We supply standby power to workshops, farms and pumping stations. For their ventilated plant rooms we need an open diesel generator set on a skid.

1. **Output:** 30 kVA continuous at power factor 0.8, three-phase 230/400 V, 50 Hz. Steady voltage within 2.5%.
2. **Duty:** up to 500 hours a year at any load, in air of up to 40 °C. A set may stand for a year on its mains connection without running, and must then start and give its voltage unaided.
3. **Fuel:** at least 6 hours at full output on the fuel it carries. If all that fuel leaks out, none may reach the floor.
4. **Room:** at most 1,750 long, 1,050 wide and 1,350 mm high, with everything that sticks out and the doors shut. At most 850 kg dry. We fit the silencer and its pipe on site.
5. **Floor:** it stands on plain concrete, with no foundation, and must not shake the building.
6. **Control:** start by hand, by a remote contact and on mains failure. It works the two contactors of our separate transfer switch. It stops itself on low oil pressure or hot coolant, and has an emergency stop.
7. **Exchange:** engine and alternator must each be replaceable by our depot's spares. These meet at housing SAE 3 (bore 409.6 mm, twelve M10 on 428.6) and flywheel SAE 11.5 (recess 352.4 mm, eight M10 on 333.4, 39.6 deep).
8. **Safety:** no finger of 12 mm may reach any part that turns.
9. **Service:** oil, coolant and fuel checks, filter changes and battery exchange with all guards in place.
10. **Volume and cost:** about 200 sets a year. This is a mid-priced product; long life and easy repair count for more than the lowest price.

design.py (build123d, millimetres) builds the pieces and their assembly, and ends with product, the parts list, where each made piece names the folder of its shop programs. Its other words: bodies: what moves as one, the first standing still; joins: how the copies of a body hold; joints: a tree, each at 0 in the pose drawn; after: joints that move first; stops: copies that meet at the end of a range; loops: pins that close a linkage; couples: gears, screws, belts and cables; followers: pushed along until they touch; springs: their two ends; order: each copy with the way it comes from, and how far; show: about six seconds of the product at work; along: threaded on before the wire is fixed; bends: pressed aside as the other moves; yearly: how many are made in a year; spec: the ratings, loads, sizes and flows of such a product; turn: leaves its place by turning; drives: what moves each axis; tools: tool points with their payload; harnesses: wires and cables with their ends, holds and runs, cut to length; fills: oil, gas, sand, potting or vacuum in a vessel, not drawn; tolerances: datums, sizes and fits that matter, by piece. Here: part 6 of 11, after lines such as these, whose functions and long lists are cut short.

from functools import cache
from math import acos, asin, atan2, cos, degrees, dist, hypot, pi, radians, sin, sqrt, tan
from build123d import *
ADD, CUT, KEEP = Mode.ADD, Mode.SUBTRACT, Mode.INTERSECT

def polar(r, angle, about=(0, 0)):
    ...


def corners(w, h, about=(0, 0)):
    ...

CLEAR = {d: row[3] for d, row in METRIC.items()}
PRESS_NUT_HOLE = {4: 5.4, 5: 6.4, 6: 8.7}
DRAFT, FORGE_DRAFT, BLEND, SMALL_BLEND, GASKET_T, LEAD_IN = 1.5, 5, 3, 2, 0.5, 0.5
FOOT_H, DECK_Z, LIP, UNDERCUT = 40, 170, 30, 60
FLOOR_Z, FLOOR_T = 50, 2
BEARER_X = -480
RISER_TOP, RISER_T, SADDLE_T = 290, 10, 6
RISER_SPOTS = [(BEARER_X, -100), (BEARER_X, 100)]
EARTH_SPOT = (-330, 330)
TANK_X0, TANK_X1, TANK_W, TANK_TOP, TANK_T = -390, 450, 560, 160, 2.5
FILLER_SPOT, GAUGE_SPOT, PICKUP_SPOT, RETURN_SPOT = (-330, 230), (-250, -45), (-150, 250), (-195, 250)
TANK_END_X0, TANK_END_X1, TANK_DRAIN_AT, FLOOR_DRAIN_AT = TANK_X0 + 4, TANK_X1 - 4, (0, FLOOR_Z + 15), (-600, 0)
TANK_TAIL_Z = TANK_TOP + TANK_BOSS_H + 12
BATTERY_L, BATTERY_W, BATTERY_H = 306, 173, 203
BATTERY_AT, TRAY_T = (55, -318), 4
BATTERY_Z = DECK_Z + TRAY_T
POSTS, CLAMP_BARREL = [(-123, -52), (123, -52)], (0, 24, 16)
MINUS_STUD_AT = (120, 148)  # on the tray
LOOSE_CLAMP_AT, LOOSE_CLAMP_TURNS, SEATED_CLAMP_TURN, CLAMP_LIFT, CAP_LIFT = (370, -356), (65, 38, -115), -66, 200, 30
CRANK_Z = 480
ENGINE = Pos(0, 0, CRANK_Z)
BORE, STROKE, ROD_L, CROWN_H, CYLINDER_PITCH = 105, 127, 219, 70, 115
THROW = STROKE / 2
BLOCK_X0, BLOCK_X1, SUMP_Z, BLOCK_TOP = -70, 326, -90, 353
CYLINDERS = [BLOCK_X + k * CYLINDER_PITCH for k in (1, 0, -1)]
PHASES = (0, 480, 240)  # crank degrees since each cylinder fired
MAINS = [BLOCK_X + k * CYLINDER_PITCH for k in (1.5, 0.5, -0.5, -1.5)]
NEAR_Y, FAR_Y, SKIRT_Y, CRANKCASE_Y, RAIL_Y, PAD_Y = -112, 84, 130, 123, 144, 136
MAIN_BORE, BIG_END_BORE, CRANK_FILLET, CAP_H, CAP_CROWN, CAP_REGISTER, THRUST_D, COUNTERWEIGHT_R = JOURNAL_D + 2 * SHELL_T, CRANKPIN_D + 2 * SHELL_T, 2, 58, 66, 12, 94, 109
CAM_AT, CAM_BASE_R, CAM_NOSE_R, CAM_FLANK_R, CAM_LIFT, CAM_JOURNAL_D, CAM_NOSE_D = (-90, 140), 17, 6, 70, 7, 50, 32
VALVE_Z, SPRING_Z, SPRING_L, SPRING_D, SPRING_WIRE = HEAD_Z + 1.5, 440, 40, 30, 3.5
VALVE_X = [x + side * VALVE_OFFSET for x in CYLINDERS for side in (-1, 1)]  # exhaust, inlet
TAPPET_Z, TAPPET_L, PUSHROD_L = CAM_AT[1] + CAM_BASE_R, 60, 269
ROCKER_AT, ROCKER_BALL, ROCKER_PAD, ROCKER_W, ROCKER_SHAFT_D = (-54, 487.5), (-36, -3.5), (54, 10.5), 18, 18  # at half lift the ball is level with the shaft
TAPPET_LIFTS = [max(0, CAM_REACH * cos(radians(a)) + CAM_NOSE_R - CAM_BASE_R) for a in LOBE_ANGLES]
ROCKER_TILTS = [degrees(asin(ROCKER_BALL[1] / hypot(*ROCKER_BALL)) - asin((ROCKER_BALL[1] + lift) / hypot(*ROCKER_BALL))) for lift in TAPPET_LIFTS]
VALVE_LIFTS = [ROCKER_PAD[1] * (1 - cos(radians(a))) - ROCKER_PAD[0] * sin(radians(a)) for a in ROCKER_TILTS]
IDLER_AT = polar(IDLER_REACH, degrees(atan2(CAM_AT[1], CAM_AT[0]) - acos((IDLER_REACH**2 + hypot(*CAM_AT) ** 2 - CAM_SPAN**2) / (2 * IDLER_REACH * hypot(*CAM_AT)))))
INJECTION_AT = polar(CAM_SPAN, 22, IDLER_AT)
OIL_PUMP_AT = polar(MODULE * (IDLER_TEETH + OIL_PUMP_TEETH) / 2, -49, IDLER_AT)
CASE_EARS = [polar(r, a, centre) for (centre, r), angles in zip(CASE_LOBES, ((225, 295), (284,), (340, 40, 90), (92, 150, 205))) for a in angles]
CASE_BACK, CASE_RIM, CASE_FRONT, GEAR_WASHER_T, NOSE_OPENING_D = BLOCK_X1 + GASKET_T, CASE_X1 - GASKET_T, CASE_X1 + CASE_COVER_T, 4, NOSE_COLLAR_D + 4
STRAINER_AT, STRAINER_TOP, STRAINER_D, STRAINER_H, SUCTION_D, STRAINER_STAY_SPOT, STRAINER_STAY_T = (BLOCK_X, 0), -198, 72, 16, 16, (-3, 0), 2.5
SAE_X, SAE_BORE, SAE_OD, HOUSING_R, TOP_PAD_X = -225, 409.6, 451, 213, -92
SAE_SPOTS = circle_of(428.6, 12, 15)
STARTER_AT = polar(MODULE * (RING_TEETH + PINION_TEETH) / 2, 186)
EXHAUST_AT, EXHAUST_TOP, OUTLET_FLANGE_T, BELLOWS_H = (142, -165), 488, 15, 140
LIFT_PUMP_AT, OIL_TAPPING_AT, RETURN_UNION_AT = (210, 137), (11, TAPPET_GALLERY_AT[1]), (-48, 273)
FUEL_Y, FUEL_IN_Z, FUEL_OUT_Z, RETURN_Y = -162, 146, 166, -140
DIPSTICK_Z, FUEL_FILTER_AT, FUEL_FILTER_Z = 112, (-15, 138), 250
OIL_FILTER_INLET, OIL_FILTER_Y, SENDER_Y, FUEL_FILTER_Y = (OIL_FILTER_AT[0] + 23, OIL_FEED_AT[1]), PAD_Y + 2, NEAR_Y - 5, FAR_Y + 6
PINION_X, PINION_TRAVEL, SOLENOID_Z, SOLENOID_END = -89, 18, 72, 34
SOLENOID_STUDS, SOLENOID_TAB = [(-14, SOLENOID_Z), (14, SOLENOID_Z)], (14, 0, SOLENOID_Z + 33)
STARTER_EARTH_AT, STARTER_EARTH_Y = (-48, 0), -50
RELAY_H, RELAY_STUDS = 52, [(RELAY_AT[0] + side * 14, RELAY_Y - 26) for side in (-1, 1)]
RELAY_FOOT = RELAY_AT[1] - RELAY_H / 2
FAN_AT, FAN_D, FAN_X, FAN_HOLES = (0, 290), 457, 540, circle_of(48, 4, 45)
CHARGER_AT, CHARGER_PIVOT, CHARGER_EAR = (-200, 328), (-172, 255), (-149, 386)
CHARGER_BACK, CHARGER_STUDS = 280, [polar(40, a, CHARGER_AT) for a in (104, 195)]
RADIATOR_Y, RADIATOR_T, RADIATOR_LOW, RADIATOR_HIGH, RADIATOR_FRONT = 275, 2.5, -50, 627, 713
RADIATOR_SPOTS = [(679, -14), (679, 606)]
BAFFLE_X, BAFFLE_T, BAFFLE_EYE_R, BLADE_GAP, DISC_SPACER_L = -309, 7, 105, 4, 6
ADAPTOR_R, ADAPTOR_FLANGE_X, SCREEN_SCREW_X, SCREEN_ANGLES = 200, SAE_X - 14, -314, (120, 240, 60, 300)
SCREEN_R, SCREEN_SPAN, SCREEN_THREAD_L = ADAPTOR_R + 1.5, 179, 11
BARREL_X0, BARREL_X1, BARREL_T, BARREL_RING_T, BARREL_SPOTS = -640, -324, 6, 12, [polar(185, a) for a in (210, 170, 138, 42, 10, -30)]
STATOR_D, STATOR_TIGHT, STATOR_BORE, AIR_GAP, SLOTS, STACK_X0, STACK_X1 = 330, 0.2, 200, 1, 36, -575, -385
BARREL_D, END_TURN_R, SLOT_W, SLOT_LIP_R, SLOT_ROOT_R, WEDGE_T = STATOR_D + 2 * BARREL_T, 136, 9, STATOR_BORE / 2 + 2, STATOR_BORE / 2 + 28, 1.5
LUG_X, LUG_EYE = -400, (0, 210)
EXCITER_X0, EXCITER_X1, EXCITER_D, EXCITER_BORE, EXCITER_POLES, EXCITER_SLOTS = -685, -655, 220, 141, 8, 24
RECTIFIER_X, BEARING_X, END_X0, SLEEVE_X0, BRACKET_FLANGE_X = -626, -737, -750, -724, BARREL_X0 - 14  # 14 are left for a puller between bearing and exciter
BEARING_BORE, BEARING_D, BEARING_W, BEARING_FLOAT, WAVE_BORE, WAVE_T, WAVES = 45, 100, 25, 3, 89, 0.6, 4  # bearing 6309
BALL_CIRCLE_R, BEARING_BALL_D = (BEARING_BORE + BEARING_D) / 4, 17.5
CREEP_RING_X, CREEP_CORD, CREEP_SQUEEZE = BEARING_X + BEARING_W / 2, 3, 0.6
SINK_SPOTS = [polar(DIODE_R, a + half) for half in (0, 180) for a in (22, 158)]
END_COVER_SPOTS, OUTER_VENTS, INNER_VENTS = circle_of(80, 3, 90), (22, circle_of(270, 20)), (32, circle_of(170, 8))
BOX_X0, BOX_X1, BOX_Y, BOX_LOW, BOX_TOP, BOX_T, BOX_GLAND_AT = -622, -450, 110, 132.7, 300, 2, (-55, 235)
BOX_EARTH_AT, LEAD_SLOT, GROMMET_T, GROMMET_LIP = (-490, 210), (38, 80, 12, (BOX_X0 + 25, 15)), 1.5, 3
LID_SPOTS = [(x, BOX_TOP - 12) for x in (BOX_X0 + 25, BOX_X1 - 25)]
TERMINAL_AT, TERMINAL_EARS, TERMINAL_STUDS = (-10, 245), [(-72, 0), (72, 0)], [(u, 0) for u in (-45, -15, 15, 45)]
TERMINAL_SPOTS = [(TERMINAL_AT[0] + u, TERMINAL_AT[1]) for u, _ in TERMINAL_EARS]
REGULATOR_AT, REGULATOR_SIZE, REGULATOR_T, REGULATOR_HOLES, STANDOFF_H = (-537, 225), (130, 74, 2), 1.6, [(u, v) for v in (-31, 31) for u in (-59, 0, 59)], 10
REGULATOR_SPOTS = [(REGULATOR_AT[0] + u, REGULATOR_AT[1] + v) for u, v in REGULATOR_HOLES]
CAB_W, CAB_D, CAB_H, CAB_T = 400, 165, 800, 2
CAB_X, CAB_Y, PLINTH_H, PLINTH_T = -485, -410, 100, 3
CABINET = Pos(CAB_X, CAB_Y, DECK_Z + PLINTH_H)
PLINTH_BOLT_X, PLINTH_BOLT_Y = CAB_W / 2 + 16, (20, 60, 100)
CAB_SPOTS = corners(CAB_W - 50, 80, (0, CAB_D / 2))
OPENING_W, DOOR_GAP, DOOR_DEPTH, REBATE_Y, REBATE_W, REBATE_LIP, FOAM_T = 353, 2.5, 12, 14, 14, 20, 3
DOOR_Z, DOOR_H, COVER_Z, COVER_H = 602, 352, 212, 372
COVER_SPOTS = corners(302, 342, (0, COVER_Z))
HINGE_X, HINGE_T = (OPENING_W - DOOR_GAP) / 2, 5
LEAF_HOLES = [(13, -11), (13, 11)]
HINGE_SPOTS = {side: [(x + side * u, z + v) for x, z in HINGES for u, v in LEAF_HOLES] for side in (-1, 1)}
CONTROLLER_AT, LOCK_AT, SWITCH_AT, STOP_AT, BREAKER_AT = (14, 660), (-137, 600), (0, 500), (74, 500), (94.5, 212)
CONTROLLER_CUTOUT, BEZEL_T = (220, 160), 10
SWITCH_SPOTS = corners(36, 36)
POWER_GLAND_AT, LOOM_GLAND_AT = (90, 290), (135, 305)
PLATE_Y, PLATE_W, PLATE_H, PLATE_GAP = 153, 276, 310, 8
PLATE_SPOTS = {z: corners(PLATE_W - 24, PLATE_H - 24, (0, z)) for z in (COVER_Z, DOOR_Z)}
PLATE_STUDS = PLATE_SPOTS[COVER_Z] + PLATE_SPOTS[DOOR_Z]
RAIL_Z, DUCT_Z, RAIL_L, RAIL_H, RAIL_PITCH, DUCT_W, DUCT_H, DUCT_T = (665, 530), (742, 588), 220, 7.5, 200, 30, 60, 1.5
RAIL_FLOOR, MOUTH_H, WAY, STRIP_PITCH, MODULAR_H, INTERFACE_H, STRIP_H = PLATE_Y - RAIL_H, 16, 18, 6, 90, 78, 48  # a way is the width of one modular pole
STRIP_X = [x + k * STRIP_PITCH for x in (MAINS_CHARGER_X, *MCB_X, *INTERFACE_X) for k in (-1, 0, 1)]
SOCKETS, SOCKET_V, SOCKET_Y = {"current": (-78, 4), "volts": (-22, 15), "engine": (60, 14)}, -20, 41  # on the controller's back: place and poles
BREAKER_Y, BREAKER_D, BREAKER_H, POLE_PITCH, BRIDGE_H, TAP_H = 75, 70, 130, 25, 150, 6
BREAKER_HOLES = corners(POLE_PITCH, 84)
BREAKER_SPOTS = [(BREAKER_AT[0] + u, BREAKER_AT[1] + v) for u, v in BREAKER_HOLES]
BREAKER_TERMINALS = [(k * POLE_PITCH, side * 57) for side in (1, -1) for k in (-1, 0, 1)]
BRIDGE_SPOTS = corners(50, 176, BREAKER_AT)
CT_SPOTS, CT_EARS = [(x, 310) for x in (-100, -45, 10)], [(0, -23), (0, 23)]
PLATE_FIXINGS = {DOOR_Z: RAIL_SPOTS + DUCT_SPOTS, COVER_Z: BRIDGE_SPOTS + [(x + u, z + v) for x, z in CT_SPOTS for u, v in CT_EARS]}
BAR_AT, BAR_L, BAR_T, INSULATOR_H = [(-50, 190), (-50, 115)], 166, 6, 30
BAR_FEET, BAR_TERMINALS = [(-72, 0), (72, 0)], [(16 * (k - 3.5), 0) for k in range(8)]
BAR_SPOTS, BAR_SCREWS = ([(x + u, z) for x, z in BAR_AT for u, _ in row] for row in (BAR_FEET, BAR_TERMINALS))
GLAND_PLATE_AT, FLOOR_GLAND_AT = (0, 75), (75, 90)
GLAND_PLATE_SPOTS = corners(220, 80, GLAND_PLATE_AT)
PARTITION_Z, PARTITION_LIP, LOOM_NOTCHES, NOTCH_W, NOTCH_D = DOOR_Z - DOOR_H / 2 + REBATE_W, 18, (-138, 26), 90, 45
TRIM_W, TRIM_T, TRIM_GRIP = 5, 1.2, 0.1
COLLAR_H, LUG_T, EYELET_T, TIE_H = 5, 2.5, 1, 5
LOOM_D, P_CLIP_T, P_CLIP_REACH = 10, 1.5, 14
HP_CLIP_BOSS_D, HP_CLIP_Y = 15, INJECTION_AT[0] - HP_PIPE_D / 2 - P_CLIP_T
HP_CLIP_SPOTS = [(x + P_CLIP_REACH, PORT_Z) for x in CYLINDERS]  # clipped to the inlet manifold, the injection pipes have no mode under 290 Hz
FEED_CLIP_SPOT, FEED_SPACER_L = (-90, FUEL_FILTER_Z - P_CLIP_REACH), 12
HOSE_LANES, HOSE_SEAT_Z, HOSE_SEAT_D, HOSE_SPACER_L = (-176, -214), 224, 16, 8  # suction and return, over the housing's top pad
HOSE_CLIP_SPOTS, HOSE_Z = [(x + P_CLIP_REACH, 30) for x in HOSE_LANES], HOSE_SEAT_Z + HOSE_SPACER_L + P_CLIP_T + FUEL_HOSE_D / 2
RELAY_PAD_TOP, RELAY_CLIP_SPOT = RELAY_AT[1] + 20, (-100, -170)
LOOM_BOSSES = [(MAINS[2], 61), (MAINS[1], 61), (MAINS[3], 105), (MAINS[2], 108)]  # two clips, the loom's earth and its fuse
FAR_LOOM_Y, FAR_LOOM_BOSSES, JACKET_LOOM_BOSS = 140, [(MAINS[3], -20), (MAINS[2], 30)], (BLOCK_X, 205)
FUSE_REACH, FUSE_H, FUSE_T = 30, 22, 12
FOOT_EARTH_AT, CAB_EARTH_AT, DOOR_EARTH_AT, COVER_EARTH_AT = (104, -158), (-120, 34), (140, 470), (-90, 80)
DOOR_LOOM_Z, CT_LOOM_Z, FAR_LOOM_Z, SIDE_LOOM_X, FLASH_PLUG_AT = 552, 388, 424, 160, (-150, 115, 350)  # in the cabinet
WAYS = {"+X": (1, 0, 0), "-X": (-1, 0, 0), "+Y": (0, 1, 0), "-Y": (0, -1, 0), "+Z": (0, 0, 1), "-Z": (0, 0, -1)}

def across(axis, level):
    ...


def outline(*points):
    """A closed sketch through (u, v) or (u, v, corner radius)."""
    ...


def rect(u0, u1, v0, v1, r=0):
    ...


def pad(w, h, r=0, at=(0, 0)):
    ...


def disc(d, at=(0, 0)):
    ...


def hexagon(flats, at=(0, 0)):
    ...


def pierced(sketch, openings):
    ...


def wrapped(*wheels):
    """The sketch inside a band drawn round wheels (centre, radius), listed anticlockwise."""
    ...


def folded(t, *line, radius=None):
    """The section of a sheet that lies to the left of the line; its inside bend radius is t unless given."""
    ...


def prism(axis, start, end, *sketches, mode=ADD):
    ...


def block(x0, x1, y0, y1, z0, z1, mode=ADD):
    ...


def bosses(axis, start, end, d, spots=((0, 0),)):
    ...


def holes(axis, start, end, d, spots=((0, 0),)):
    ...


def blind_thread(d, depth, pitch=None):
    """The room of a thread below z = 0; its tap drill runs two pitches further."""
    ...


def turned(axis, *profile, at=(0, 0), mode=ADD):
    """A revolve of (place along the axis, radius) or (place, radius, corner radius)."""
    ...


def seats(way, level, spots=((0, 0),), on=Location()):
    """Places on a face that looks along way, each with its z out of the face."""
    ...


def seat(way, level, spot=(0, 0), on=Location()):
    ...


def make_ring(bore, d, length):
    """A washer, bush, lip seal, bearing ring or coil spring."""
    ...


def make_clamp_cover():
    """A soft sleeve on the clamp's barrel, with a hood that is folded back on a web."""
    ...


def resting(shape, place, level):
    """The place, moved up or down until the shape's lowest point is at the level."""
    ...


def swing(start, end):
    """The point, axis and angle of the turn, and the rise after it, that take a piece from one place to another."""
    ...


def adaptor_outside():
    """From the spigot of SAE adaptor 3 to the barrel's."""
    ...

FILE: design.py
@cache
def adaptor_room():
    """Round the fan, with the baffle that shrouds its blades and the six windows that let its air out."""
    wall, plenum, behind = ADAPTOR_R - 9, STATOR_D / 2 - 7, BAFFLE_X - BAFFLE_T
    with BuildPart() as window:
        prism("Z", 160, ADAPTOR_R + 12, rect(-305, -247, -76, 76, 8))
    with BuildPart() as room:
        turned("X", (SAE_X + 5, 0), (SAE_X + 5, wall), (BAFFLE_X, wall, BLEND), (BAFFLE_X, BAFFLE_EYE_R, BLEND), (behind, BAFFLE_EYE_R, BLEND), (behind, plenum, BLEND),
               (BARREL_X1 - 5, plenum), (BARREL_X1 - 5, 0))
        add([Rot(angle, 0, 0) * window.part for angle in range(0, 360, 60)])
    return room.part


def screen_seats(r):
    return [Rot(a - 90, 0, 0) * Pos(SCREEN_SCREW_X, 0, r) for a in SCREEN_ANGLES]


def make_adaptor():
    with BuildPart() as adaptor:
        turned("X", (SAE_X + 5, 0), *adaptor_outside(), (BARREL_X1 - 5, 0))
        add(adaptor_room(), mode=CUT)
        holes("X", ADAPTOR_FLANGE_X, SAE_X, CLEAR[10], SAE_SPOTS)
        holes("X", BARREL_X1, BAFFLE_X + BLEND, 10, BARREL_SPOTS)
        add([place * blind_thread(5, SCREEN_THREAD_L) for place in screen_seats(ADAPTOR_R)], mode=CUT)
    return adaptor.part


@cache
def make_air_screen():
    """One of two halves, which come off to reach the bolts of the discs."""
    with BuildPart() as screen:
        prism("X", BARREL_X1 + 3, ADAPTOR_FLANGE_X - 3.5, pierced(disc(2 * SCREEN_R), [disc(2 * SCREEN_R - 2)]))
        prism("X", BARREL_X1, SAE_X, outline((0, 0), *[polar(2 * SCREEN_R, 180 + k * SCREEN_SPAN / 2) for k in (-1, 0, 1)]), mode=KEEP)
        slots = [Rot(0, 0, a) * pad(8, 29, 0, (ADAPTOR_R, 0)) for a in range(100, 261, 10)]
        extrude([across("X", x) * slot for x in range(-304, -250, 10) for slot in slots], 6.5, dir=WAYS["+X"], mode=CUT)
        extrude([place * disc(6) for place in screen_seats(ADAPTOR_R)[:2]], 3, both=True, mode=CUT)
    return screen.part


def barrel_bore():
    r = STATOR_D / 2
    return [(BARREL_X0, r), (BARREL_X1 - 1.5, r), (BARREL_X1, r + 0.5)]


def make_barrel():
    with BuildPart() as barrel:
        turned("X", (BARREL_X0, BARREL_D / 2), *barrel_bore(), (BARREL_X1, BARREL_D / 2))
        prism("Z", 0, BARREL_D, pad(*LEAD_SLOT), mode=CUT)
    return barrel.part


def make_lead_grommet():
    """It lines the slot through which the stator's leads leave the barrel."""
    w, h, r, at = LEAD_SLOT
    with BuildPart() as wall:
        prism("X", BARREL_X0, BARREL_X1, pierced(disc(BARREL_D - 2 * TRIM_GRIP), [disc(STATOR_D + 2 * TRIM_GRIP)]))
        prism("Z", 0, BARREL_D, pad(*LEAD_SLOT), mode=CUT)
    with BuildPart() as grommet:
        lips, way = (pad(w + 2 * out, h + 2 * out, r + out, at) for out in (GROMMET_LIP, -GROMMET_T))
        prism("Z", 0, BARREL_D, pierced(lips, [way]))
        prism("X", BARREL_X0, BARREL_X1, pierced(disc(BARREL_D + 2 * GROMMET_T), [disc(STATOR_D - 2 * GROMMET_T)]), mode=KEEP)
        add(wall.part, mode=CUT)
    return grommet.part


@cache
def make_barrel_ring():
    with BuildPart() as ring:
        prism("X", 0, BARREL_RING_T, pierced(disc(2 * ADAPTOR_R), [disc(BARREL_D), *[disc(CLEAR[10], spot) for spot in BARREL_SPOTS]]))
    return ring.part


def make_lifting_lug():
    with BuildPart() as plate:
        prism("X", LUG_X, LUG_X + BARREL_RING_T, wrapped(((0, 0), 110), (LUG_EYE, 32)))
        prism("X", LUG_X, LUG_X + BARREL_RING_T, disc(BARREL_D), disc(32, LUG_EYE), mode=CUT)
    return plate.part


def make_alternator_foot():
    sole = RISER_TOP - CRANK_Z
    with BuildPart() as foot:
        prism("Y", -122, 122, folded(SADDLE_T, (BEARER_X - 55, sole + 62), (BEARER_X - 55, sole), (BEARER_X + 55, sole), (BEARER_X + 55, sole + 62), radius=8))
        holes("X", BEARER_X - 60, BEARER_X + 60, BARREL_D)
        holes("Z", sole, sole + SADDLE_T, CLEAR[12], RISER_SPOTS)
    return foot.part


@cache
def bracket_skin():
    sleeve, flange = EXCITER_D / 2 + 8, BRACKET_FLANGE_X
    with BuildPart() as skin:
        turned("X", (BARREL_X0, 0), (BARREL_X0, ADAPTOR_R), (flange, ADAPTOR_R - 0.4, 2), (flange, sleeve + 1.5, BLEND), (SLEEVE_X0, sleeve, 6), (SLEEVE_X0, 62, BLEND), (END_X0, 61), (END_X0, 0))
    return skin.part


@cache
def bracket_room():
    sleeve, mouth = EXCITER_D / 2 - 3, STATOR_D / 2 - 5.5
    with BuildPart() as room:
        turned("X", (BARREL_X0 + 5, 0), (BARREL_X0 + 5, mouth), (BARREL_X0 - 6, mouth, BLEND), (BARREL_X0 - 6, sleeve), (SLEEVE_X0 + 8, sleeve, BLEND), (SLEEVE_X0 + 8, 64, BLEND), (BEARING_X + 24, 61), (BEARING_X + 24, 0))
        bosses("X", SLEEVE_X0, SLEEVE_X0 + 8, *INNER_VENTS)
    return room.part


def bracket_spigot():
    r = STATOR_D / 2 - 0.05
    return [(BARREL_X0 + 5, 0), (BARREL_X0 + 5, r - 1), (BARREL_X0 + 4, r), (BARREL_X0, r)]


def bracket_seats():
    """The exciter's core is pressed in; the bearing slides, as the crankshaft locates the rotor."""
    rows = (BARREL_X0 - 6, EXCITER_X0, EXCITER_D / 2), (BEARING_X + 24, BEARING_X - BEARING_FLOAT, BEARING_D / 2 + 0.01)
    return [[(mouth, 0), (mouth, r + 0.5), (mouth - 2, r), (floor, r), (floor, 0)] for mouth, floor, r in rows]


def creep_groove():
    """Its O-ring, squeezed by a fifth, keeps the bearing's outer ring from turning."""
    mouth, root = BEARING_D / 2 - 1, BEARING_D / 2 + CREEP_CORD - CREEP_SQUEEZE
    return [(CREEP_RING_X - 2, mouth), (CREEP_RING_X - 2, root), (CREEP_RING_X + 2, root), (CREEP_RING_X + 2, mouth)]


def make_rear_bearing_inner_ring():
    with BuildPart() as ring:
        add(make_ring(BEARING_BORE, 62.6, BEARING_W))
        with Locations((0, 0, BEARING_W / 2)):
            Torus(BALL_CIRCLE_R, BEARING_BALL_D / 2 + 0.05, mode=CUT)
    return ring.part


def make_rear_bearing_outer_ring():
    """With its seals and its row of balls, which runs in the inner ring's raceway."""
    with BuildPart() as ring:
        add(make_ring(62.7, BEARING_D, BEARING_W))
        with Locations((0, 0, BEARING_W / 2)):
            Torus(BALL_CIRCLE_R, BEARING_BALL_D / 2)
    return ring.part


def make_wave_washer():
    """It is 4.5 high when free, and loads the bearing's outer ring."""
    rise = (BEARING_FLOAT + 0.2 - WAVE_T) / 2
    rims = [Edge.make_spline([Vector(*polar(d / 2, a), rise * (1 + cos(radians(WAVES * a)))) for a in range(0, 360, 5)], periodic=True, parameters=list(range(73))) for d in (WAVE_BORE, BEARING_D - 1)]
    with BuildPart() as washer:
        add(Solid.extrude(Face.make_surface_from_curves(*rims), (0, 0, WAVE_T)))
    return washer.part


def make_rear_bracket():
    with BuildPart() as bracket:
        add(bracket_skin())
        turned("X", *bracket_spigot(), (BARREL_X0, 0))
        add(bracket_room(), mode=CUT)
        for profile in (*bracket_seats(), creep_groove()):
            turned("X", *profile, mode=CUT)
        for d, spots in (OUTER_VENTS, (10, BARREL_SPOTS)):
            holes("X", BARREL_X0 - 14, BARREL_X0, d, spots)
        holes("X", END_X0, BEARING_X - 2, 6, END_COVER_SPOTS)
    return bracket.part


def make_end_screen():
    slots = [rect(side * 66, side * sqrt(136**2 - z**2), z - 3.5, z + 3.5) for z in range(-104, 105, 13) for side in (-1, 1)]
    with BuildPart() as screen:
        prism("X", END_X0 - 1.5, END_X0, pierced(disc(303), slots + [disc(CLEAR[6], spot) for spot in END_COVER_SPOTS]))
    return screen.part


def make_end_band():
    with BuildPart() as band:
        prism("X", END_X0, BARREL_X0 - 15, pierced(disc(300), [disc(297)]))
    return band.part


def make_terminal_box():
    with BuildPart() as box:
        prism("Z", BOX_LOW, BOX_TOP, folded(BOX_T, (BOX_X1, BOX_Y), (BOX_X0, BOX_Y), (BOX_X0, -BOX_Y), (BOX_X1, -BOX_Y)))
        holes("X", BOX_X0, BOX_X1, BARREL_D)
        block(BOX_X0, BOX_X0 + 3 * BOX_T, -BOX_Y, BOX_Y, BOX_LOW, BOX_LOW + 3, CUT)  # bend relief
        holes("X", BOX_X0, BOX_X0 + BOX_T, 32.3, [BOX_GLAND_AT])  # gland hole M32
        holes("Y", -BOX_Y, BOX_Y, PRESS_NUT_HOLE[5], LID_SPOTS)
        holes("Y", 0, BOX_Y, PRESS_NUT_HOLE[4], REGULATOR_SPOTS)
    return box.part


def make_terminal_box_end():
    with BuildPart() as end:
        block(BOX_X1 - BOX_T, BOX_X1, BOX_T - BOX_Y, BOX_Y - BOX_T, BOX_LOW + 4, BOX_TOP)
        holes("X", BOX_X0, BOX_X1, BARREL_D)
        holes("X", BOX_X0, BOX_X1, PRESS_NUT_HOLE[5], TERMINAL_SPOTS)
    return end.part


def make_terminal_box_lid():
    y, top = BOX_Y + BOX_T, BOX_TOP + 2 * BOX_T
    with BuildPart() as lid:
        prism("X", BOX_X0 - 2, BOX_X1 + 2, folded(BOX_T, (y, top - 26), (y, top), (-y, top), (-y, top - 26)))
        holes("Y", -y, y, 6, LID_SPOTS)
    return lid.part


def make_lid_seal():
    """The box's end wall presses a third of the way into it."""
    with BuildPart() as seal:
        prism("Z", BOX_TOP + BOX_T - FOAM_T, BOX_TOP + BOX_T, pad(9, 2 * (BOX_Y - BOX_T)))
    return seal.part


def make_terminal_board():
    with BuildPart() as board:
        prism("Z", 0, 6, pierced(pad(160, 36, 4), [disc(CLEAR[5], ear) for ear in TERMINAL_EARS]))
        prism("Z", 0, 18, pad(124, 36, 3))
        bosses("Z", 18, 36, 6, TERMINAL_STUDS)
    return board.part


def make_regulator_board():
    with BuildPart() as board:
        prism("Z", 0, REGULATOR_T, pierced(pad(*REGULATOR_SIZE), [disc(4.3, spot) for spot in REGULATOR_HOLES]))
    return board.part


@cache
def make_standoff():
    with BuildPart() as standoff:
        prism("Z", 0, STANDOFF_H, hexagon(7))
        bosses("Z", -5, 0, 4)
        holes("Z", STANDOFF_H - 7.5, STANDOFF_H, 4)
    return standoff.part


# Cabinet


def make_plinth_cheek(side):
    x = CAB_W / 2
    with BuildPart() as cheek:
        prism("Y", 0, CAB_D, folded(PLINTH_T, (x + 28, -PLINTH_H + PLINTH_T), (x, -PLINTH_H + PLINTH_T), (x, 0), (x - 40, 0)))
        holes("Z", -PLINTH_H, PLINTH_T - PLINTH_H, CLEAR[8], [(PLINTH_BOLT_X, y) for y in PLINTH_BOLT_Y])
        holes("Z", -PLINTH_T, 0, PRESS_NUT_HOLE[6], CAB_SPOTS[1::2])
        prism("Z", -8, 0, rect(0, x - PLINTH_T, 0, PLINTH_T), rect(0, x - PLINTH_T, CAB_D - PLINTH_T, CAB_D), mode=CUT)
        prism("Z", -2 * PLINTH_T, 0, rect(0, x, 0, PLINTH_T), rect(0, x, CAB_D - PLINTH_T, CAB_D), mode=CUT)
        if side < 0:
            mirror(about=Plane.YZ, mode=Mode.REPLACE)
    return cheek.part


def make_plinth_panel(cable_way):
    with BuildPart() as panel:
        block(PLINTH_T - CAB_W / 2, CAB_W / 2 - PLINTH_T, 0, PLINTH_T, -PLINTH_H, 0)
        if cable_way:
            prism("Y", 0, PLINTH_T, pad(200, 56, 20, (0, -PLINTH_H / 2)), mode=CUT)
    return panel.part


def make_cabinet_shell():
    x = CAB_W / 2
    with BuildPart() as shell:
        prism("Z", 0, CAB_H, folded(CAB_T, (-x, CAB_D), (-x, 0), (x, 0), (x, CAB_D)))
        prism("Y", 0, CAB_T, pad(OPENING_W, DOOR_H, 2, (0, DOOR_Z)), pad(OPENING_W, COVER_H, 2, (0, COVER_Z)), mode=CUT)
        holes("Y", 0, CAB_T, PRESS_NUT_HOLE[5], HINGE_SPOTS[1])
        holes("X", -x, CAB_T - x, 32.3, [POWER_GLAND_AT])  # gland hole M32
        holes("X", x - CAB_T, x, 32.3, [LOOM_GLAND_AT])
    return shell.part


def make_cabinet_back():
    """Floor, back and roof in one."""
    x = CAB_W / 2 - CAB_T
    with BuildPart() as back:
        prism("X", -x, x, folded(CAB_T, (CAB_T, 0), (CAB_D, 0), (CAB_D, CAB_H), (CAB_T, CAB_H)))
        prism("Z", 0, CAB_H, rect(-x, x, CAB_T, CAB_D + 10, 2.5), mode=KEEP)
        holes("Z", 0, CAB_T, CLEAR[6], CAB_SPOTS)
        holes("Z", 0, CAB_T, PRESS_NUT_HOLE[5], GLAND_PLATE_SPOTS)
        holes("Y", CAB_D - CAB_T, CAB_D, 6, PLATE_STUDS)
        prism("Z", 0, CAB_T, pad(196, 76, 8, GLAND_PLATE_AT), mode=CUT)
    return back.part


def make_gland_plate():
    with BuildPart() as plate:
        prism("Z", CAB_T, 2 * CAB_T, pad(240, 100, 5, GLAND_PLATE_AT))
        holes("Z", CAB_T, 2 * CAB_T, CLEAR[5], GLAND_PLATE_SPOTS)
        holes("Z", CAB_T, 2 * CAB_T, 20.3, [FLOOR_GLAND_AT])  # gland hole M20
    return plate.part


def make_rebate_frame():
    x, back = CAB_W / 2 - CAB_T, REBATE_Y + CAB_T
    with BuildPart() as frame:
        prism("Z", 6, CAB_H - 6, folded(CAB_T, (-x, REBATE_Y + REBATE_LIP), (-x, REBATE_Y), (x, REBATE_Y), (x, REBATE_Y + REBATE_LIP)))
        prism("Y", REBATE_Y, back, *[pad(OPENING_W - 2 * REBATE_W, h - 2 * REBATE_W, 4, (0, z)) for z, h in ((DOOR_Z, DOOR_H), (COVER_Z, COVER_H))], mode=CUT)
        prism("Y", REBATE_Y, back, *[pad(30, 22, 4, (u + (5 if u > 0 else -5), z)) for u, z in COVER_SPOTS])
        holes("Y", REBATE_Y, back, PRESS_NUT_HOLE[5], COVER_SPOTS)
    return frame.part


def loom_notch(grown=0):
    half, front, r = NOTCH_W / 2 + grown, CAB_D - CAB_T - NOTCH_D - grown, 15 + grown
    return outline((-half, front, r), (half, front, r), (half, CAB_D - CAB_T), (-half, CAB_D - CAB_T))


def make_partition():
    """The floor of the control section, which keeps hands and dropped parts from the breaker and the bars"""
    x, top, front = CAB_W / 2 - CAB_T, PARTITION_Z + CAB_T, REBATE_Y + CAB_T
    with BuildPart() as partition:
        prism("Y", front, CAB_D - CAB_T, folded(CAB_T, (x, top - PARTITION_LIP), (x, top), (-x, top), (-x, top - PARTITION_LIP)))
        prism("Z", top - PARTITION_LIP, top, *[rect(side * (x - 3 * CAB_T), side * x, front, front + REBATE_LIP) for side in (-1, 1)], mode=CUT)
        prism("Z", PARTITION_Z, top, *[Pos(u, 0) * loom_notch() for u in LOOM_NOTCHES], mode=CUT)
    return partition.part


@cache
def make_edge_trim():
    """Its sprung jaws grip the sheet round a notch."""
    with BuildPart() as trim:
        prism("Z", -TRIM_T, CAB_T + TRIM_T, loom_notch())
        for low in (-TRIM_T, CAB_T - TRIM_GRIP):
            prism("Z", low, low + TRIM_T + TRIM_GRIP, loom_notch(TRIM_W))
        prism("Z", -TRIM_T, CAB_T + TRIM_T, loom_notch(-TRIM_T), mode=CUT)
    return trim.part


def make_foam_seal(middle, height):
    """The edge of the door or cover presses a third of the way into it."""
    with BuildPart() as seal:
        prism("Y", REBATE_Y - FOAM_T, REBATE_Y, pierced(pad(OPENING_W - 1, height - 1, 2, (0, middle)), [pad(OPENING_W - 19, height - 19, 0, (0, middle))]))
    return seal.part


def flush_pan(middle, height):
    x, low, high, relief = OPENING_W / 2 - DOOR_GAP, middle - height / 2 + DOOR_GAP, middle + height / 2 - DOOR_GAP, 2 * CAB_T + 0.5
    prism("Z", low + relief, high - relief, folded(CAB_T, (-x, DOOR_DEPTH), (-x, 0), (x, 0), (x, DOOR_DEPTH)))
    prism("X", relief - x, x - relief, folded(CAB_T, (DOOR_DEPTH, high), (0, high), (0, low), (DOOR_DEPTH, low)))


def make_control_door():
    with BuildPart() as door:
        flush_pan(DOOR_Z, DOOR_H)
        prism("Y", 0, CAB_T, pad(*CONTROLLER_CUTOUT, 1, CONTROLLER_AT), mode=CUT)
        holes("Y", 0, CAB_T, 22.5, [STOP_AT, LOCK_AT])  # 22 mm holes
        holes("Y", 0, CAB_T, 10, [SWITCH_AT])
        holes("Y", 0, CAB_T, CLEAR[4], [(SWITCH_AT[0] + u, SWITCH_AT[1] + v) for u, v in SWITCH_SPOTS])
        holes("Y", 0, CAB_T, PRESS_NUT_HOLE[5], HINGE_SPOTS[-1])
    return door.part


def make_power_cover():
    x, z = BREAKER_AT
    with BuildPart() as cover:
        flush_pan(COVER_Z, COVER_H)
        holes("Y", 0, CAB_T, 6, COVER_SPOTS)
        prism("Y", 0, CAB_T, pad(32, 53, 1, BREAKER_AT), mode=CUT)
        prism("Y", 0, CAB_T, *[outline(*[(x + u, z + side * v) for u, v in ((18, 26.5), (49, 26.5), (49, 1), (45, 1), (45, 22.5), (18, 22.5))]) for side in (-1, 1)], mode=CUT)  # knock-out for a wider breaker
    return cover.part


@cache
def make_cover_screw():
    with BuildPart() as screw:
        turned("Z", (-22, 0), (-22, 2.5), (0, 2.5), (0, 9.5), (7, 9, 3), (7, 0))
        prism("Z", 5, 7, pad(12, 1.6), mode=CUT)
    return screw.part


@cache
def make_legend_plate(w=79, h=16):
    with BuildPart() as plate:
        prism("Z", 0, 1, pad(w, h, 1))
    return plate.part


def make_small_legend_plate():
    return make_legend_plate(45, 12)

@cache
def make_hinge_leaf(side):
    """side: 1 the fixed leaf with the outer knuckles and the pin, -1 the door's."""
    axis, spots = [(0, HINGE_T)], [(side * u, v) for u, v in LEAF_HOLES]
    with BuildPart() as leaf:
        prism("Z", 0, HINGE_T, outline((0, -20), (side * 20.5, -20, 3), (side * 20.5, 20, 3), (0, 20)))
        bosses("Y", -20, 20, 9.6, axis)
        for start, end in [(-9.2, 9.2)] if side > 0 else [(-20, -9), (9, 20)]:
            block(-5.2, 5.2, start, end, 0, 2 * HINGE_T, CUT)
        prism("Y", -20, 20, disc(4 if side > 0 else 4.1, axis[0]), mode=ADD if side > 0 else CUT)
        for spot in spots:
            turned("Z", (0, 0), (0, 2.75), (HINGE_T - 2.85, 2.75), (HINGE_T, 5.6), (HINGE_T, 0), at=spot, mode=CUT)
    return leaf.part


@cache
def make_hinge_screw():
    with BuildPart() as screw:
        turned("Z", (-10, 0), (-10, 2.5), (-3.1, 2.5), (0, 5.6), (0, 0))
        prism("Z", -2, 0, hexagon(3), mode=CUT)
    return screw.part


def make_lock_body():
    with BuildPart() as body:
        turned("Z", (-16, 6.05), (-16, 11), (0, 11), (0, 15), (4, 14), (4, 6.05))
    return body.part


def make_lock_knob():
    with BuildPart() as knob:
        turned("Z", (-16, 0), (-16, 6), (4, 6), (4, 13.5), (16, 12.5, 3), (16, 0))
        prism("Y", -4, 4, outline((-24, 8, 2), (12, 8), (12, 26, 5), (-24, 22, 4)))
        prism("Z", -21, -16, pad(8, 8))
    return knob.part


def make_lock_tongue():
    with BuildPart() as tongue:
        prism("Z", -20, -16.05, pierced(rect(-38, 10, -9.5, 9.5, 6), [pad(8, 8)]))
        prism("X", -38, -20, *[outline((side * 9.5, -17.5), (side * 9.5, -16), (side * 3, -16)) for side in (-1, 1)], mode=CUT)  # ramps that draw the door onto its seal
    return tongue.part


@cache
def make_panel_nut(d, flats):
    with BuildPart() as nut:
        prism("Z", 0, 5, pierced(hexagon(flats), [disc(d)]))
    return nut.part


def make_controller():
    w, h = CONTROLLER_CUTOUT
    with BuildPart() as case:
        prism("Z", 0, BEZEL_T, outline((-125, -89, 22), (0, -95, 1800), (125, -89, 22), (125, 89, 22), (0, 95, 1800), (-125, 89, 22)))
        chamfer(case.edges().group_by(Axis.Z)[-1], 6)
        prism("Z", BEZEL_T - 1, BEZEL_T, pad(222, 156, 12), mode=CUT)
        prism("Z", BEZEL_T - 2, BEZEL_T, rect(-60, 88, -1, 63, 5), mode=CUT)
        prism("Z", -32, 0, pad(w - 1, h - 1, 4))
        prism("Z", -SOCKET_Y - 10, -32, rect(-100, 100, SOCKET_V, 70, 4))
        prism("Y", SOCKET_V, SOCKET_V + 8.5, *[pad(5.08 * poles + 0.6, 15.5, 0, (u, -SOCKET_Y)) for u, poles in SOCKETS.values()], mode=CUT)
    return case.part


@cache
def make_pane(w):
    with BuildPart() as pane:
        prism("Z", 0, 1, pad(w, 39, 1.5))
    return pane.part


def make_lamp_window():
    with BuildPart() as window:
        prism("Z", 0, 1, pad(38, 39, 1))
        prism("Z", 0.4, 1, *[pad(38, 1.4, 0, (0, y)) for y in (-10, 0, 10)], mode=CUT)
    return window.part


@cache
def make_key(d):
    with BuildPart() as key:
        turned("Z", (0, 0), (0, d / 2), (1.5, d / 2, 1), (1.5, 0))
    return key.part


@cache
def make_controller_clip():
    with BuildPart() as clip:
        prism("Z", 0, 24, pad(14, 10))
        holes("Z", 18, 24, 5)
    return clip.part


def make_switch_plate():
    with BuildPart() as plate:
        prism("Z", 0, 5, pad(48, 48, 3))
        holes("Z", 0, 5, 8)
        holes("Z", 0, 5, 4.3, SWITCH_SPOTS)
        holes("Z", 1.8, 5, 8.4, SWITCH_SPOTS)
        prism("Z", 4.6, 5, *[Rot(0, 0, a) * pad(4, 1, 0, (20, 0)) for a in (150, 90)], mode=CUT)
    return plate.part


def make_switch_body():
    with BuildPart() as body:
        prism("Z", -32, -CAB_T, pad(43, 43, 2))
        prism("Z", -29, -22, *[pad(9, 9, 0, spot) for spot in corners(43, 22)], mode=CUT)
        holes("Z", -14, 0, 4, SWITCH_SPOTS)
        holes("Z", -9, 0, 6)
    return body.part


def make_switch_knob():
    with BuildPart() as knob:
        turned("Z", (-8, 0), (-8, 2.9), (5.1, 2.9), (5.1, 14.5), (12, 14, 2), (12, 0))
        prism("Z", 9, 25, Rot(0, 0, 25) * wrapped(((-20, 0), 3), ((11, 0), 5)))
    return knob.part


def make_stop_body():
    with BuildPart() as body:
        turned("Z", (-13, 0), (-13, 11), (0, 11), (0, 14.75), (11, 14.75, 1.2), (11, 9.15), (3, 9.15), (3, 0))  # 22 mm device
    return body.part


def make_stop_head():
    with BuildPart() as head:
        turned("Z", (8, 0), (8, 9), (20, 9), (20, 20, 1.5), (36, 20, 8), (36, 10), (35, 9), (35, 0))
    return head.part


def make_stop_contacts():
    with BuildPart() as contacts:
        prism("Z", -19, -13, pad(29.5, 29.5, 2))
        prism("Z", -47, -19, pad(9.7, 38, 0, (-5, 0)), pad(9.7, 38, 0, (5, 0)))
        holes("Z", -47, -44, 6.5, corners(10, 28))
    return contacts.part


@cache
def make_gland():
    with BuildPart() as gland:
        turned("Z", (-11, 13), (-11, 16), (0, 16), (0, 20), (20, 20, 3), (20, 17), (8, 17), (8, 13))  # gland M32
        prism("Z", 0, 6, pierced(hexagon(41), [disc(36)]))
    return gland.part


def make_cable_gland():
    with BuildPart() as gland:
        turned("Z", (-9, 7), (-9, 10), (0, 10), (0, 11.5), (22, 11.5, 4), (22, 6), (12, 6), (12, 7))  # gland M20
        for low, high in ((0, 5), (8, 17)):
            prism("Z", low, high, pierced(hexagon(24), [disc(20)]))
    return gland.part


def make_mounting_plate(middle):
    with BuildPart() as plate:
        prism("Y", PLATE_Y, PLATE_Y + CAB_T, pad(PLATE_W, PLATE_H, 4, (0, middle)))
        holes("Y", PLATE_Y, PLATE_Y + CAB_T, 7.5, PLATE_SPOTS[middle])
        holes("Y", PLATE_Y, PLATE_Y + CAB_T, PRESS_NUT_HOLE[4], PLATE_FIXINGS[middle])
        if middle == COVER_Z:
            holes("Y", PLATE_Y, PLATE_Y + CAB_T, PRESS_NUT_HOLE[5], BAR_SPOTS)
    return plate.part


@cache
def make_din_rail():
    with BuildPart() as rail:
        prism("X", -RAIL_L / 2, RAIL_L / 2, folded(1, (-17.5, RAIL_H - 1), (-13.5, RAIL_H - 1), (-13.5, 0), (13.5, 0), (13.5, RAIL_H - 1), (17.5, RAIL_H - 1), radius=0.5))  # DIN rail 35 x 7.5
        prism("Z", 0, 1, *[pad(15, 5.3, 2.6, (25 * k - RAIL_PITCH / 2, 0)) for k in range(RAIL_PITCH // 25 + 1)], mode=CUT)
    return rail.part


@cache
def make_rail_device(width, height, shoulder, depth, poles=(0,)):
    """A DIN foot, its floor on z = 0; wires enter from above and below."""
    half = [(17.65, 0), (17.65, -1.2), (16.4, -1.2), (18.5, -5), (height / 2, -5), (height / 2, shoulder), (height / 4, shoulder), (height / 4, depth)]
    with BuildPart() as device:
        prism("X", -width / 2, width / 2, outline(*half, *[(-y, z) for y, z in half[::-1]]))
        for x in poles:
            for side in (-1, 1):
                holes("Z", shoulder - 5, shoulder, 4, [(x, side * (height / 2 - 5))])
                holes("Y", side * (height / 2 - 8), side * height / 2, 4.5, [(x, MOUTH_H)])
    return device.part


@cache
def make_miniature_breaker():
    with BuildPart() as pole:
        add(make_rail_device(WAY - 0.3, MODULAR_H, 44, 64))
        prism("X", -5, 5, wrapped(((0, 61), 6), ((9, 70), 2)))
    return pole.part


@cache
def make_duct():
    y = DUCT_W / 2
    with BuildPart() as duct:
        prism("X", -RAIL_L / 2, RAIL_L / 2, folded(DUCT_T, (-y, DUCT_H), (-y, 0), (y, 0), (y, DUCT_H), radius=0.5))
        prism("Z", 8, DUCT_H, *[pad(12, DUCT_W, 0, (WAY * k, 0)) for k in range(-5, 6)], mode=CUT)
        holes("Z", 0, DUCT_T, CLEAR[4], [(-RAIL_PITCH / 2, 0), (RAIL_PITCH / 2, 0)])
    return duct.part


@cache
def make_duct_lid():
    y, top = DUCT_W / 2, DUCT_H + DUCT_T
    with BuildPart() as lid:
        prism("X", -RAIL_L / 2, RAIL_L / 2, outline((-y - 1, DUCT_H - 4), (y + 1, DUCT_H - 4), (y + 1, top, 1), (-y - 1, top, 1)))
        block(-RAIL_L / 2, RAIL_L / 2, -y, y, 0, DUCT_H, CUT)
    return lid.part


def make_breaker_bridge():
    (x, z), foot, half = BREAKER_AT, PLATE_Y - CAB_T, BRIDGE_H / 2
    with BuildPart() as bridge:
        prism("X", x - 38, x + 38, folded(CAB_T, (foot, z + 98), (foot, z + half), (BREAKER_Y, z + half), (BREAKER_Y, z - half), (foot, z - half), (foot, z - 98)))
        holes("Y", foot, PLATE_Y, CLEAR[4], BRIDGE_SPOTS)
        holes("Y", BREAKER_Y, BREAKER_Y + CAB_T, PRESS_NUT_HOLE[4], BREAKER_SPOTS)
    return bridge.part


def make_breaker():
    with BuildPart() as case:
        prism("Z", 0, BREAKER_D, pad(76, BREAKER_H, 2))
        holes("Y", BREAKER_H / 2 - 4, BREAKER_H / 2, 4.5, [(u, TAP_H) for u, _ in BREAKER_TERMINALS[:3]])  # voltage taps
        prism("Z", BREAKER_D, BREAKER_D + 5, pad(30, 51, 1))
        prism("Z", 25, BREAKER_D, *[pad(19, 18, 0, spot) for spot in BREAKER_TERMINALS], mode=CUT)
        holes("Z", 10, 25, 6, BREAKER_TERMINALS)
        holes("Z", 0, BREAKER_D, CLEAR[4], BREAKER_HOLES)
        holes("Z", BREAKER_D - 6, BREAKER_D, 8, BREAKER_HOLES)
        prism("X", -8.1, 8.1, Pos(0, BREAKER_D - 15) * wrapped(((0, 0), 4.05), (polar(40, 75), 4.05), (polar(40, 105), 4.05)), mode=CUT)
    return case.part


def make_breaker_toggle():
    with BuildPart() as toggle:
        prism("X", -8, 8, Pos(0, BREAKER_D - 15) * wrapped(((0, 0), 4), (polar(27, 105), 4)))
    return toggle.part


@cache
def make_current_transformer():
    with BuildPart() as transformer:
        prism("Y", -15, 15, pierced(outline((-23, 0), (23, 0), (23, 64, 10), (-23, 64, 10)), [disc(21, (0, 34))]))
        prism("Z", 0, 3, pad(20, 58, 3))
        holes("Z", 0, 3, CLEAR[4], CT_EARS)
    return transformer.part


@cache
def make_bar():
    with BuildPart() as bar:
        prism("Z", 0, BAR_T, pad(BAR_L, 20))
        holes("Z", 0, BAR_T, CLEAR[6], BAR_FEET)
        holes("Z", 0, BAR_T, 6, BAR_TERMINALS)
    return bar.part


@cache
def make_insulator():
    with BuildPart() as insulator:
        prism("Z", 0, INSULATOR_H, hexagon(20))
        bosses("Z", -7, 0, 5)
        holes("Z", INSULATOR_H - 11, INSULATOR_H, 6)
    return insulator.part


# Wiring


@cache
def make_p_clip(d, screw=6):
    """About its screw; what it holds runs along x."""
    eye = (-P_CLIP_REACH, d / 2 + P_CLIP_T)
    with BuildPart() as clip:
        prism("X", -screw, screw, disc(d + 2 * P_CLIP_T, eye), rect(-P_CLIP_REACH, screw + 1, 0, 2 * P_CLIP_T))
        holes("X", -screw, screw, d, [eye])
        holes("Z", 0, 2 * P_CLIP_T, CLEAR[screw])
    return clip.part


@cache
def make_tie_mount():
    """The bundle runs along x."""
    with BuildPart() as mount:
        prism("Z", 0, 1.5, pad(25, 25, 2))
        prism("Z", 0, TIE_H, pad(10, 8, 1))
        block(-2.7, 2.7, -4, 4, 1.5, TIE_H - 1.5, CUT)
    return mount.part


def make_fuse_holder():
    """About its screw."""
    with BuildPart() as holder:
        prism("Z", 0, 2 * P_CLIP_T, pierced(rect(-FUSE_REACH, 7, -7, 7, 5), [disc(CLEAR[6])]))
        prism("Z", 0, FUSE_T, pad(32, FUSE_H, 3, (-FUSE_REACH, 0)))
        prism("Z", 0, FUSE_T + 1, pad(34, 13, 4, (-FUSE_REACH, 5.5)))  # cap
    return holder.part


# Where the sub-assemblies stand
BATTERY = Pos(*BATTERY_AT, BATTERY_Z)
MINUS_POST, PLUS_POST = (BATTERY * Pos(*spot, BATTERY_H) * Rot(0, 0, a) for spot, a in zip(POSTS, (12, SEATED_CLAMP_TURN)))
LOOSE_CLAMP = resting(make_clamp_cover(), Pos(*LOOSE_CLAMP_AT) * Rot(X=LOOSE_CLAMP_TURNS[0]) * Rot(Z=LOOSE_CLAMP_TURNS[1]) * Rot(Y=LOOSE_CLAMP_TURNS[2]), DECK_Z)
CLAMP_PIVOT, CLAMP_AXIS, CLAMP_SWING, CLAMP_RISE = swing(LOOSE_CLAMP, PLUS_POST)
EARTH_STUDS = [Pos(*EARTH_SPOT, DECK_Z), BATTERY * Pos(*MINUS_STUD_AT, 0), seat("+Y", BOX_T - BOX_Y, BOX_EARTH_AT, ENGINE), seat("+X", BEARER_X + 55, FOOT_EARTH_AT, ENGINE),
               seat("-Y", CAB_D - CAB_T, CAB_EARTH_AT, CABINET), *seats("+Y", CAB_T, [DOOR_EARTH_AT, COVER_EARTH_AT], CABINET)]
CRANKPINS = [(x, *polar(THROW, 90 - phase)) for x, phase in zip(CYLINDERS, PHASES)]
PISTON_Z = [z + sqrt(ROD_L**2 - y**2) for _, y, z in CRANKPINS]
RODS = [ENGINE * Pos(x, y, z) * Rot(degrees(asin(y / ROD_L)), 0, 0) for x, y, z in CRANKPINS]
PISTONS = [ENGINE * Pos(x, 0, z) for x, z in zip(CYLINDERS, PISTON_Z)]
TAPPETS = [ENGINE * Pos(x, CAM_AT[0], TAPPET_Z + lift) for x, lift in zip(VALVE_X, TAPPET_LIFTS)]
ROCKERS = [ENGINE * Pos(x, *ROCKER_AT) * Rot(tilt, 0, 0) for x, tilt in zip(VALVE_X, ROCKER_TILTS)]
VALVES = [ENGINE * Pos(x, 0, VALVE_Z - lift) for x, lift in zip(VALVE_X, VALVE_LIFTS)]
CAMSHAFT, IDLER, INJECTION, OIL_PUMP = (ENGINE * Pos(0, *spot) for spot in (CAM_AT, IDLER_AT, INJECTION_AT, OIL_PUMP_AT))
STARTER, BELLOWS, STRAINER = ENGINE * Pos(0, *STARTER_AT), ENGINE * Pos(*EXHAUST_AT, EXHAUST_TOP), ENGINE * Pos(*STRAINER_AT, STRAINER_TOP)
FAN, CHARGER = ENGINE * Pos(0, *FAN_AT), ENGINE * Pos(0, *CHARGER_AT)
BOX_GLAND = seat("-X", BOX_X0, BOX_GLAND_AT, ENGINE)
SINK_LUGS = seats("+X", RECTIFIER_X + 4, SINK_SPOTS, ENGINE)
TERMINAL_BOARD, REGULATOR = seat("-X", BOX_X1 - BOX_T, TERMINAL_AT, ENGINE), seat("-Y", BOX_Y - BOX_T, REGULATOR_AT, ENGINE)
STATOR_LUGS = seats("+Z", 18, TERMINAL_STUDS, TERMINAL_BOARD)
CONTROLLER, LOCK, SWITCH = (seat("-Y", 0, spot, CABINET) for spot in (CONTROLLER_AT, LOCK_AT, SWITCH_AT))
STOP = seat("-Y", -1, STOP_AT, CABINET)
BREAKER = seat("-Y", BREAKER_Y, BREAKER_AT, CABINET)
CAB_GLANDS = [seat("-X", -CAB_W / 2, POWER_GLAND_AT, CABINET), seat("+X", CAB_W / 2, LOOM_GLAND_AT, CABINET)]
LOOM_CLIPS = [seat("+Z", RELAY_PAD_TOP, RELAY_CLIP_SPOT, ENGINE), *seats("-Y", -PAD_Y, LOOM_BOSSES[:2], ENGINE), seat("+X", CASE_FRONT, CASE_EARS[-1], ENGINE) * Rot(0, 0, -90),
              *[place * Rot(0, 0, a) for place, a in zip(seats("+Y", FAR_LOOM_Y, FAR_LOOM_BOSSES, ENGINE), (120, -40))], seat("+Y", FUEL_FILTER_Y, JACKET_LOOM_BOSS, ENGINE) * Rot(0, 0, -90)]
LOOM_EARTH, LOOM_FUSE = seats("-Y", -PAD_Y, LOOM_BOSSES[2:], ENGINE)
FLOOR_GLAND = seat("-Z", CAB_T, FLOOR_GLAND_AT, CABINET)
UPRIGHT = Rot(0, 0, 90)
TIES = {
    **{f"door {k + 1}": seat("+Y", CAB_T, (x, DOOR_LOOM_Z), CABINET) for k, x in enumerate((-20, 36, 108))},
    "door loop": seat("+Y", CAB_T, (148, 610), CABINET) * UPRIGHT,
    **{name: seat("-Y", CAB_D - CAB_T, (side * SIDE_LOOM_X, z), CABINET) * UPRIGHT
       for name, side, z in (("frame loop", 1, 645), ("left 1", -1, 530), ("left 2", -1, 425), ("left 3", -1, 312), ("left 4", -1, 200), ("right 1", 1, 130), ("right 2", 1, 255), ("right 3", 1, 365))},
    **{f"transformer {k + 1}": seat("-Y", CAB_D - CAB_T, (x - 20, CT_LOOM_Z), CABINET) for k, (x, _) in enumerate([*CT_SPOTS, BREAKER_AT])},
    "bridge": seat("+Z", BREAKER_AT[1] + BRIDGE_H / 2, (BREAKER_AT[0], 120), CABINET) * UPRIGHT,
    "bars": seat("-Y", PLATE_Y, (-100, (BAR_AT[0][1] + BAR_AT[1][1]) / 2), CABINET),
    "phases": seat("-Y", PLATE_Y, (-122, 235), CABINET),
    "across": seat("-Y", CAB_D - CAB_T, (70, FAR_LOOM_Z), CABINET),
    **{name: seat("-Y", PLATE_Y, (x, 460), CABINET) * UPRIGHT for name, x in (("far strip", (STRIP_X[3] + STRIP_X[10]) / 2), ("near strip", STRIP_X[14]))},
    **{f"tank {k + 1}": Pos(x, y, TANK_TOP) * Rot(0, 0, a) for k, (x, y, a) in enumerate(((-345, -150, 20), (-225, -118, 25), (-140, -40, 60), (-95, 70, 70), (-64, 165, 80)))},
}
DRAINS = [seat("-X", TANK_END_X0, TANK_DRAIN_AT), seat("+X", TANK_END_X1, TANK_DRAIN_AT), seat("-Z", FLOOR_Z - FLOOR_T, FLOOR_DRAIN_AT)]
FEED_CLIP = seat("-X", BLOCK_X0 - FEED_SPACER_L, FEED_CLIP_SPOT, ENGINE)
HP_CLIPS = [place * Rot(0, 0, -90) for place in seats("+Y", HP_CLIP_Y, HP_CLIP_SPOTS, ENGINE)]
HOSE_CLIPS = [place * Rot(0, 0, -90) for place in seats("+Z", HOSE_SEAT_Z + HOSE_SPACER_L, HOSE_CLIP_SPOTS, ENGINE)]
OVERFLOW_CLIPS = [place * Rot(0, 0, -90) for place in seats("+Y", RADIATOR_Y, RADIATOR_SPOTS, ENGINE)]
FUEL_CLIPS = [seat("+X", FUEL_FILTER_AT[0] + 47, (FUEL_FILTER_AT[1], FUEL_FILTER_Z), ENGINE), seat("+X", 132, INJECTION_AT, ENGINE),
              seat("-X", LIFT_PUMP_AT[0] - 43, (FUEL_Y, FUEL_IN_Z), ENGINE), seat("-Z", TANK_TAIL_Z + 10, PICKUP_SPOT),
              seat("+X", -129, (RETURN_Y, RETURN_UNION_AT[1]), ENGINE), seat("-Z", TANK_TAIL_Z + 10, RETURN_SPOT)]
STRAINER_SCREW = seat("-Z", -CAP_CROWN - STRAINER_STAY_T, STRAINER_STAY_SPOT, ENGINE * Pos(MAINS[2], 0, 0))
STARTER_PLUS, STARTER_MINUS = seat("+X", SOLENOID_END + COLLAR_H, SOLENOID_STUDS[0], STARTER), seat("-Y", STARTER_EARTH_Y, STARTER_EARTH_AT, STARTER)
RELAY_POLES, CHARGER_POLES = seats("-Z", RELAY_FOOT - COLLAR_H, RELAY_STUDS, ENGINE), seats("-X", CHARGER_BACK - COLLAR_H, CHARGER_STUDS, ENGINE)
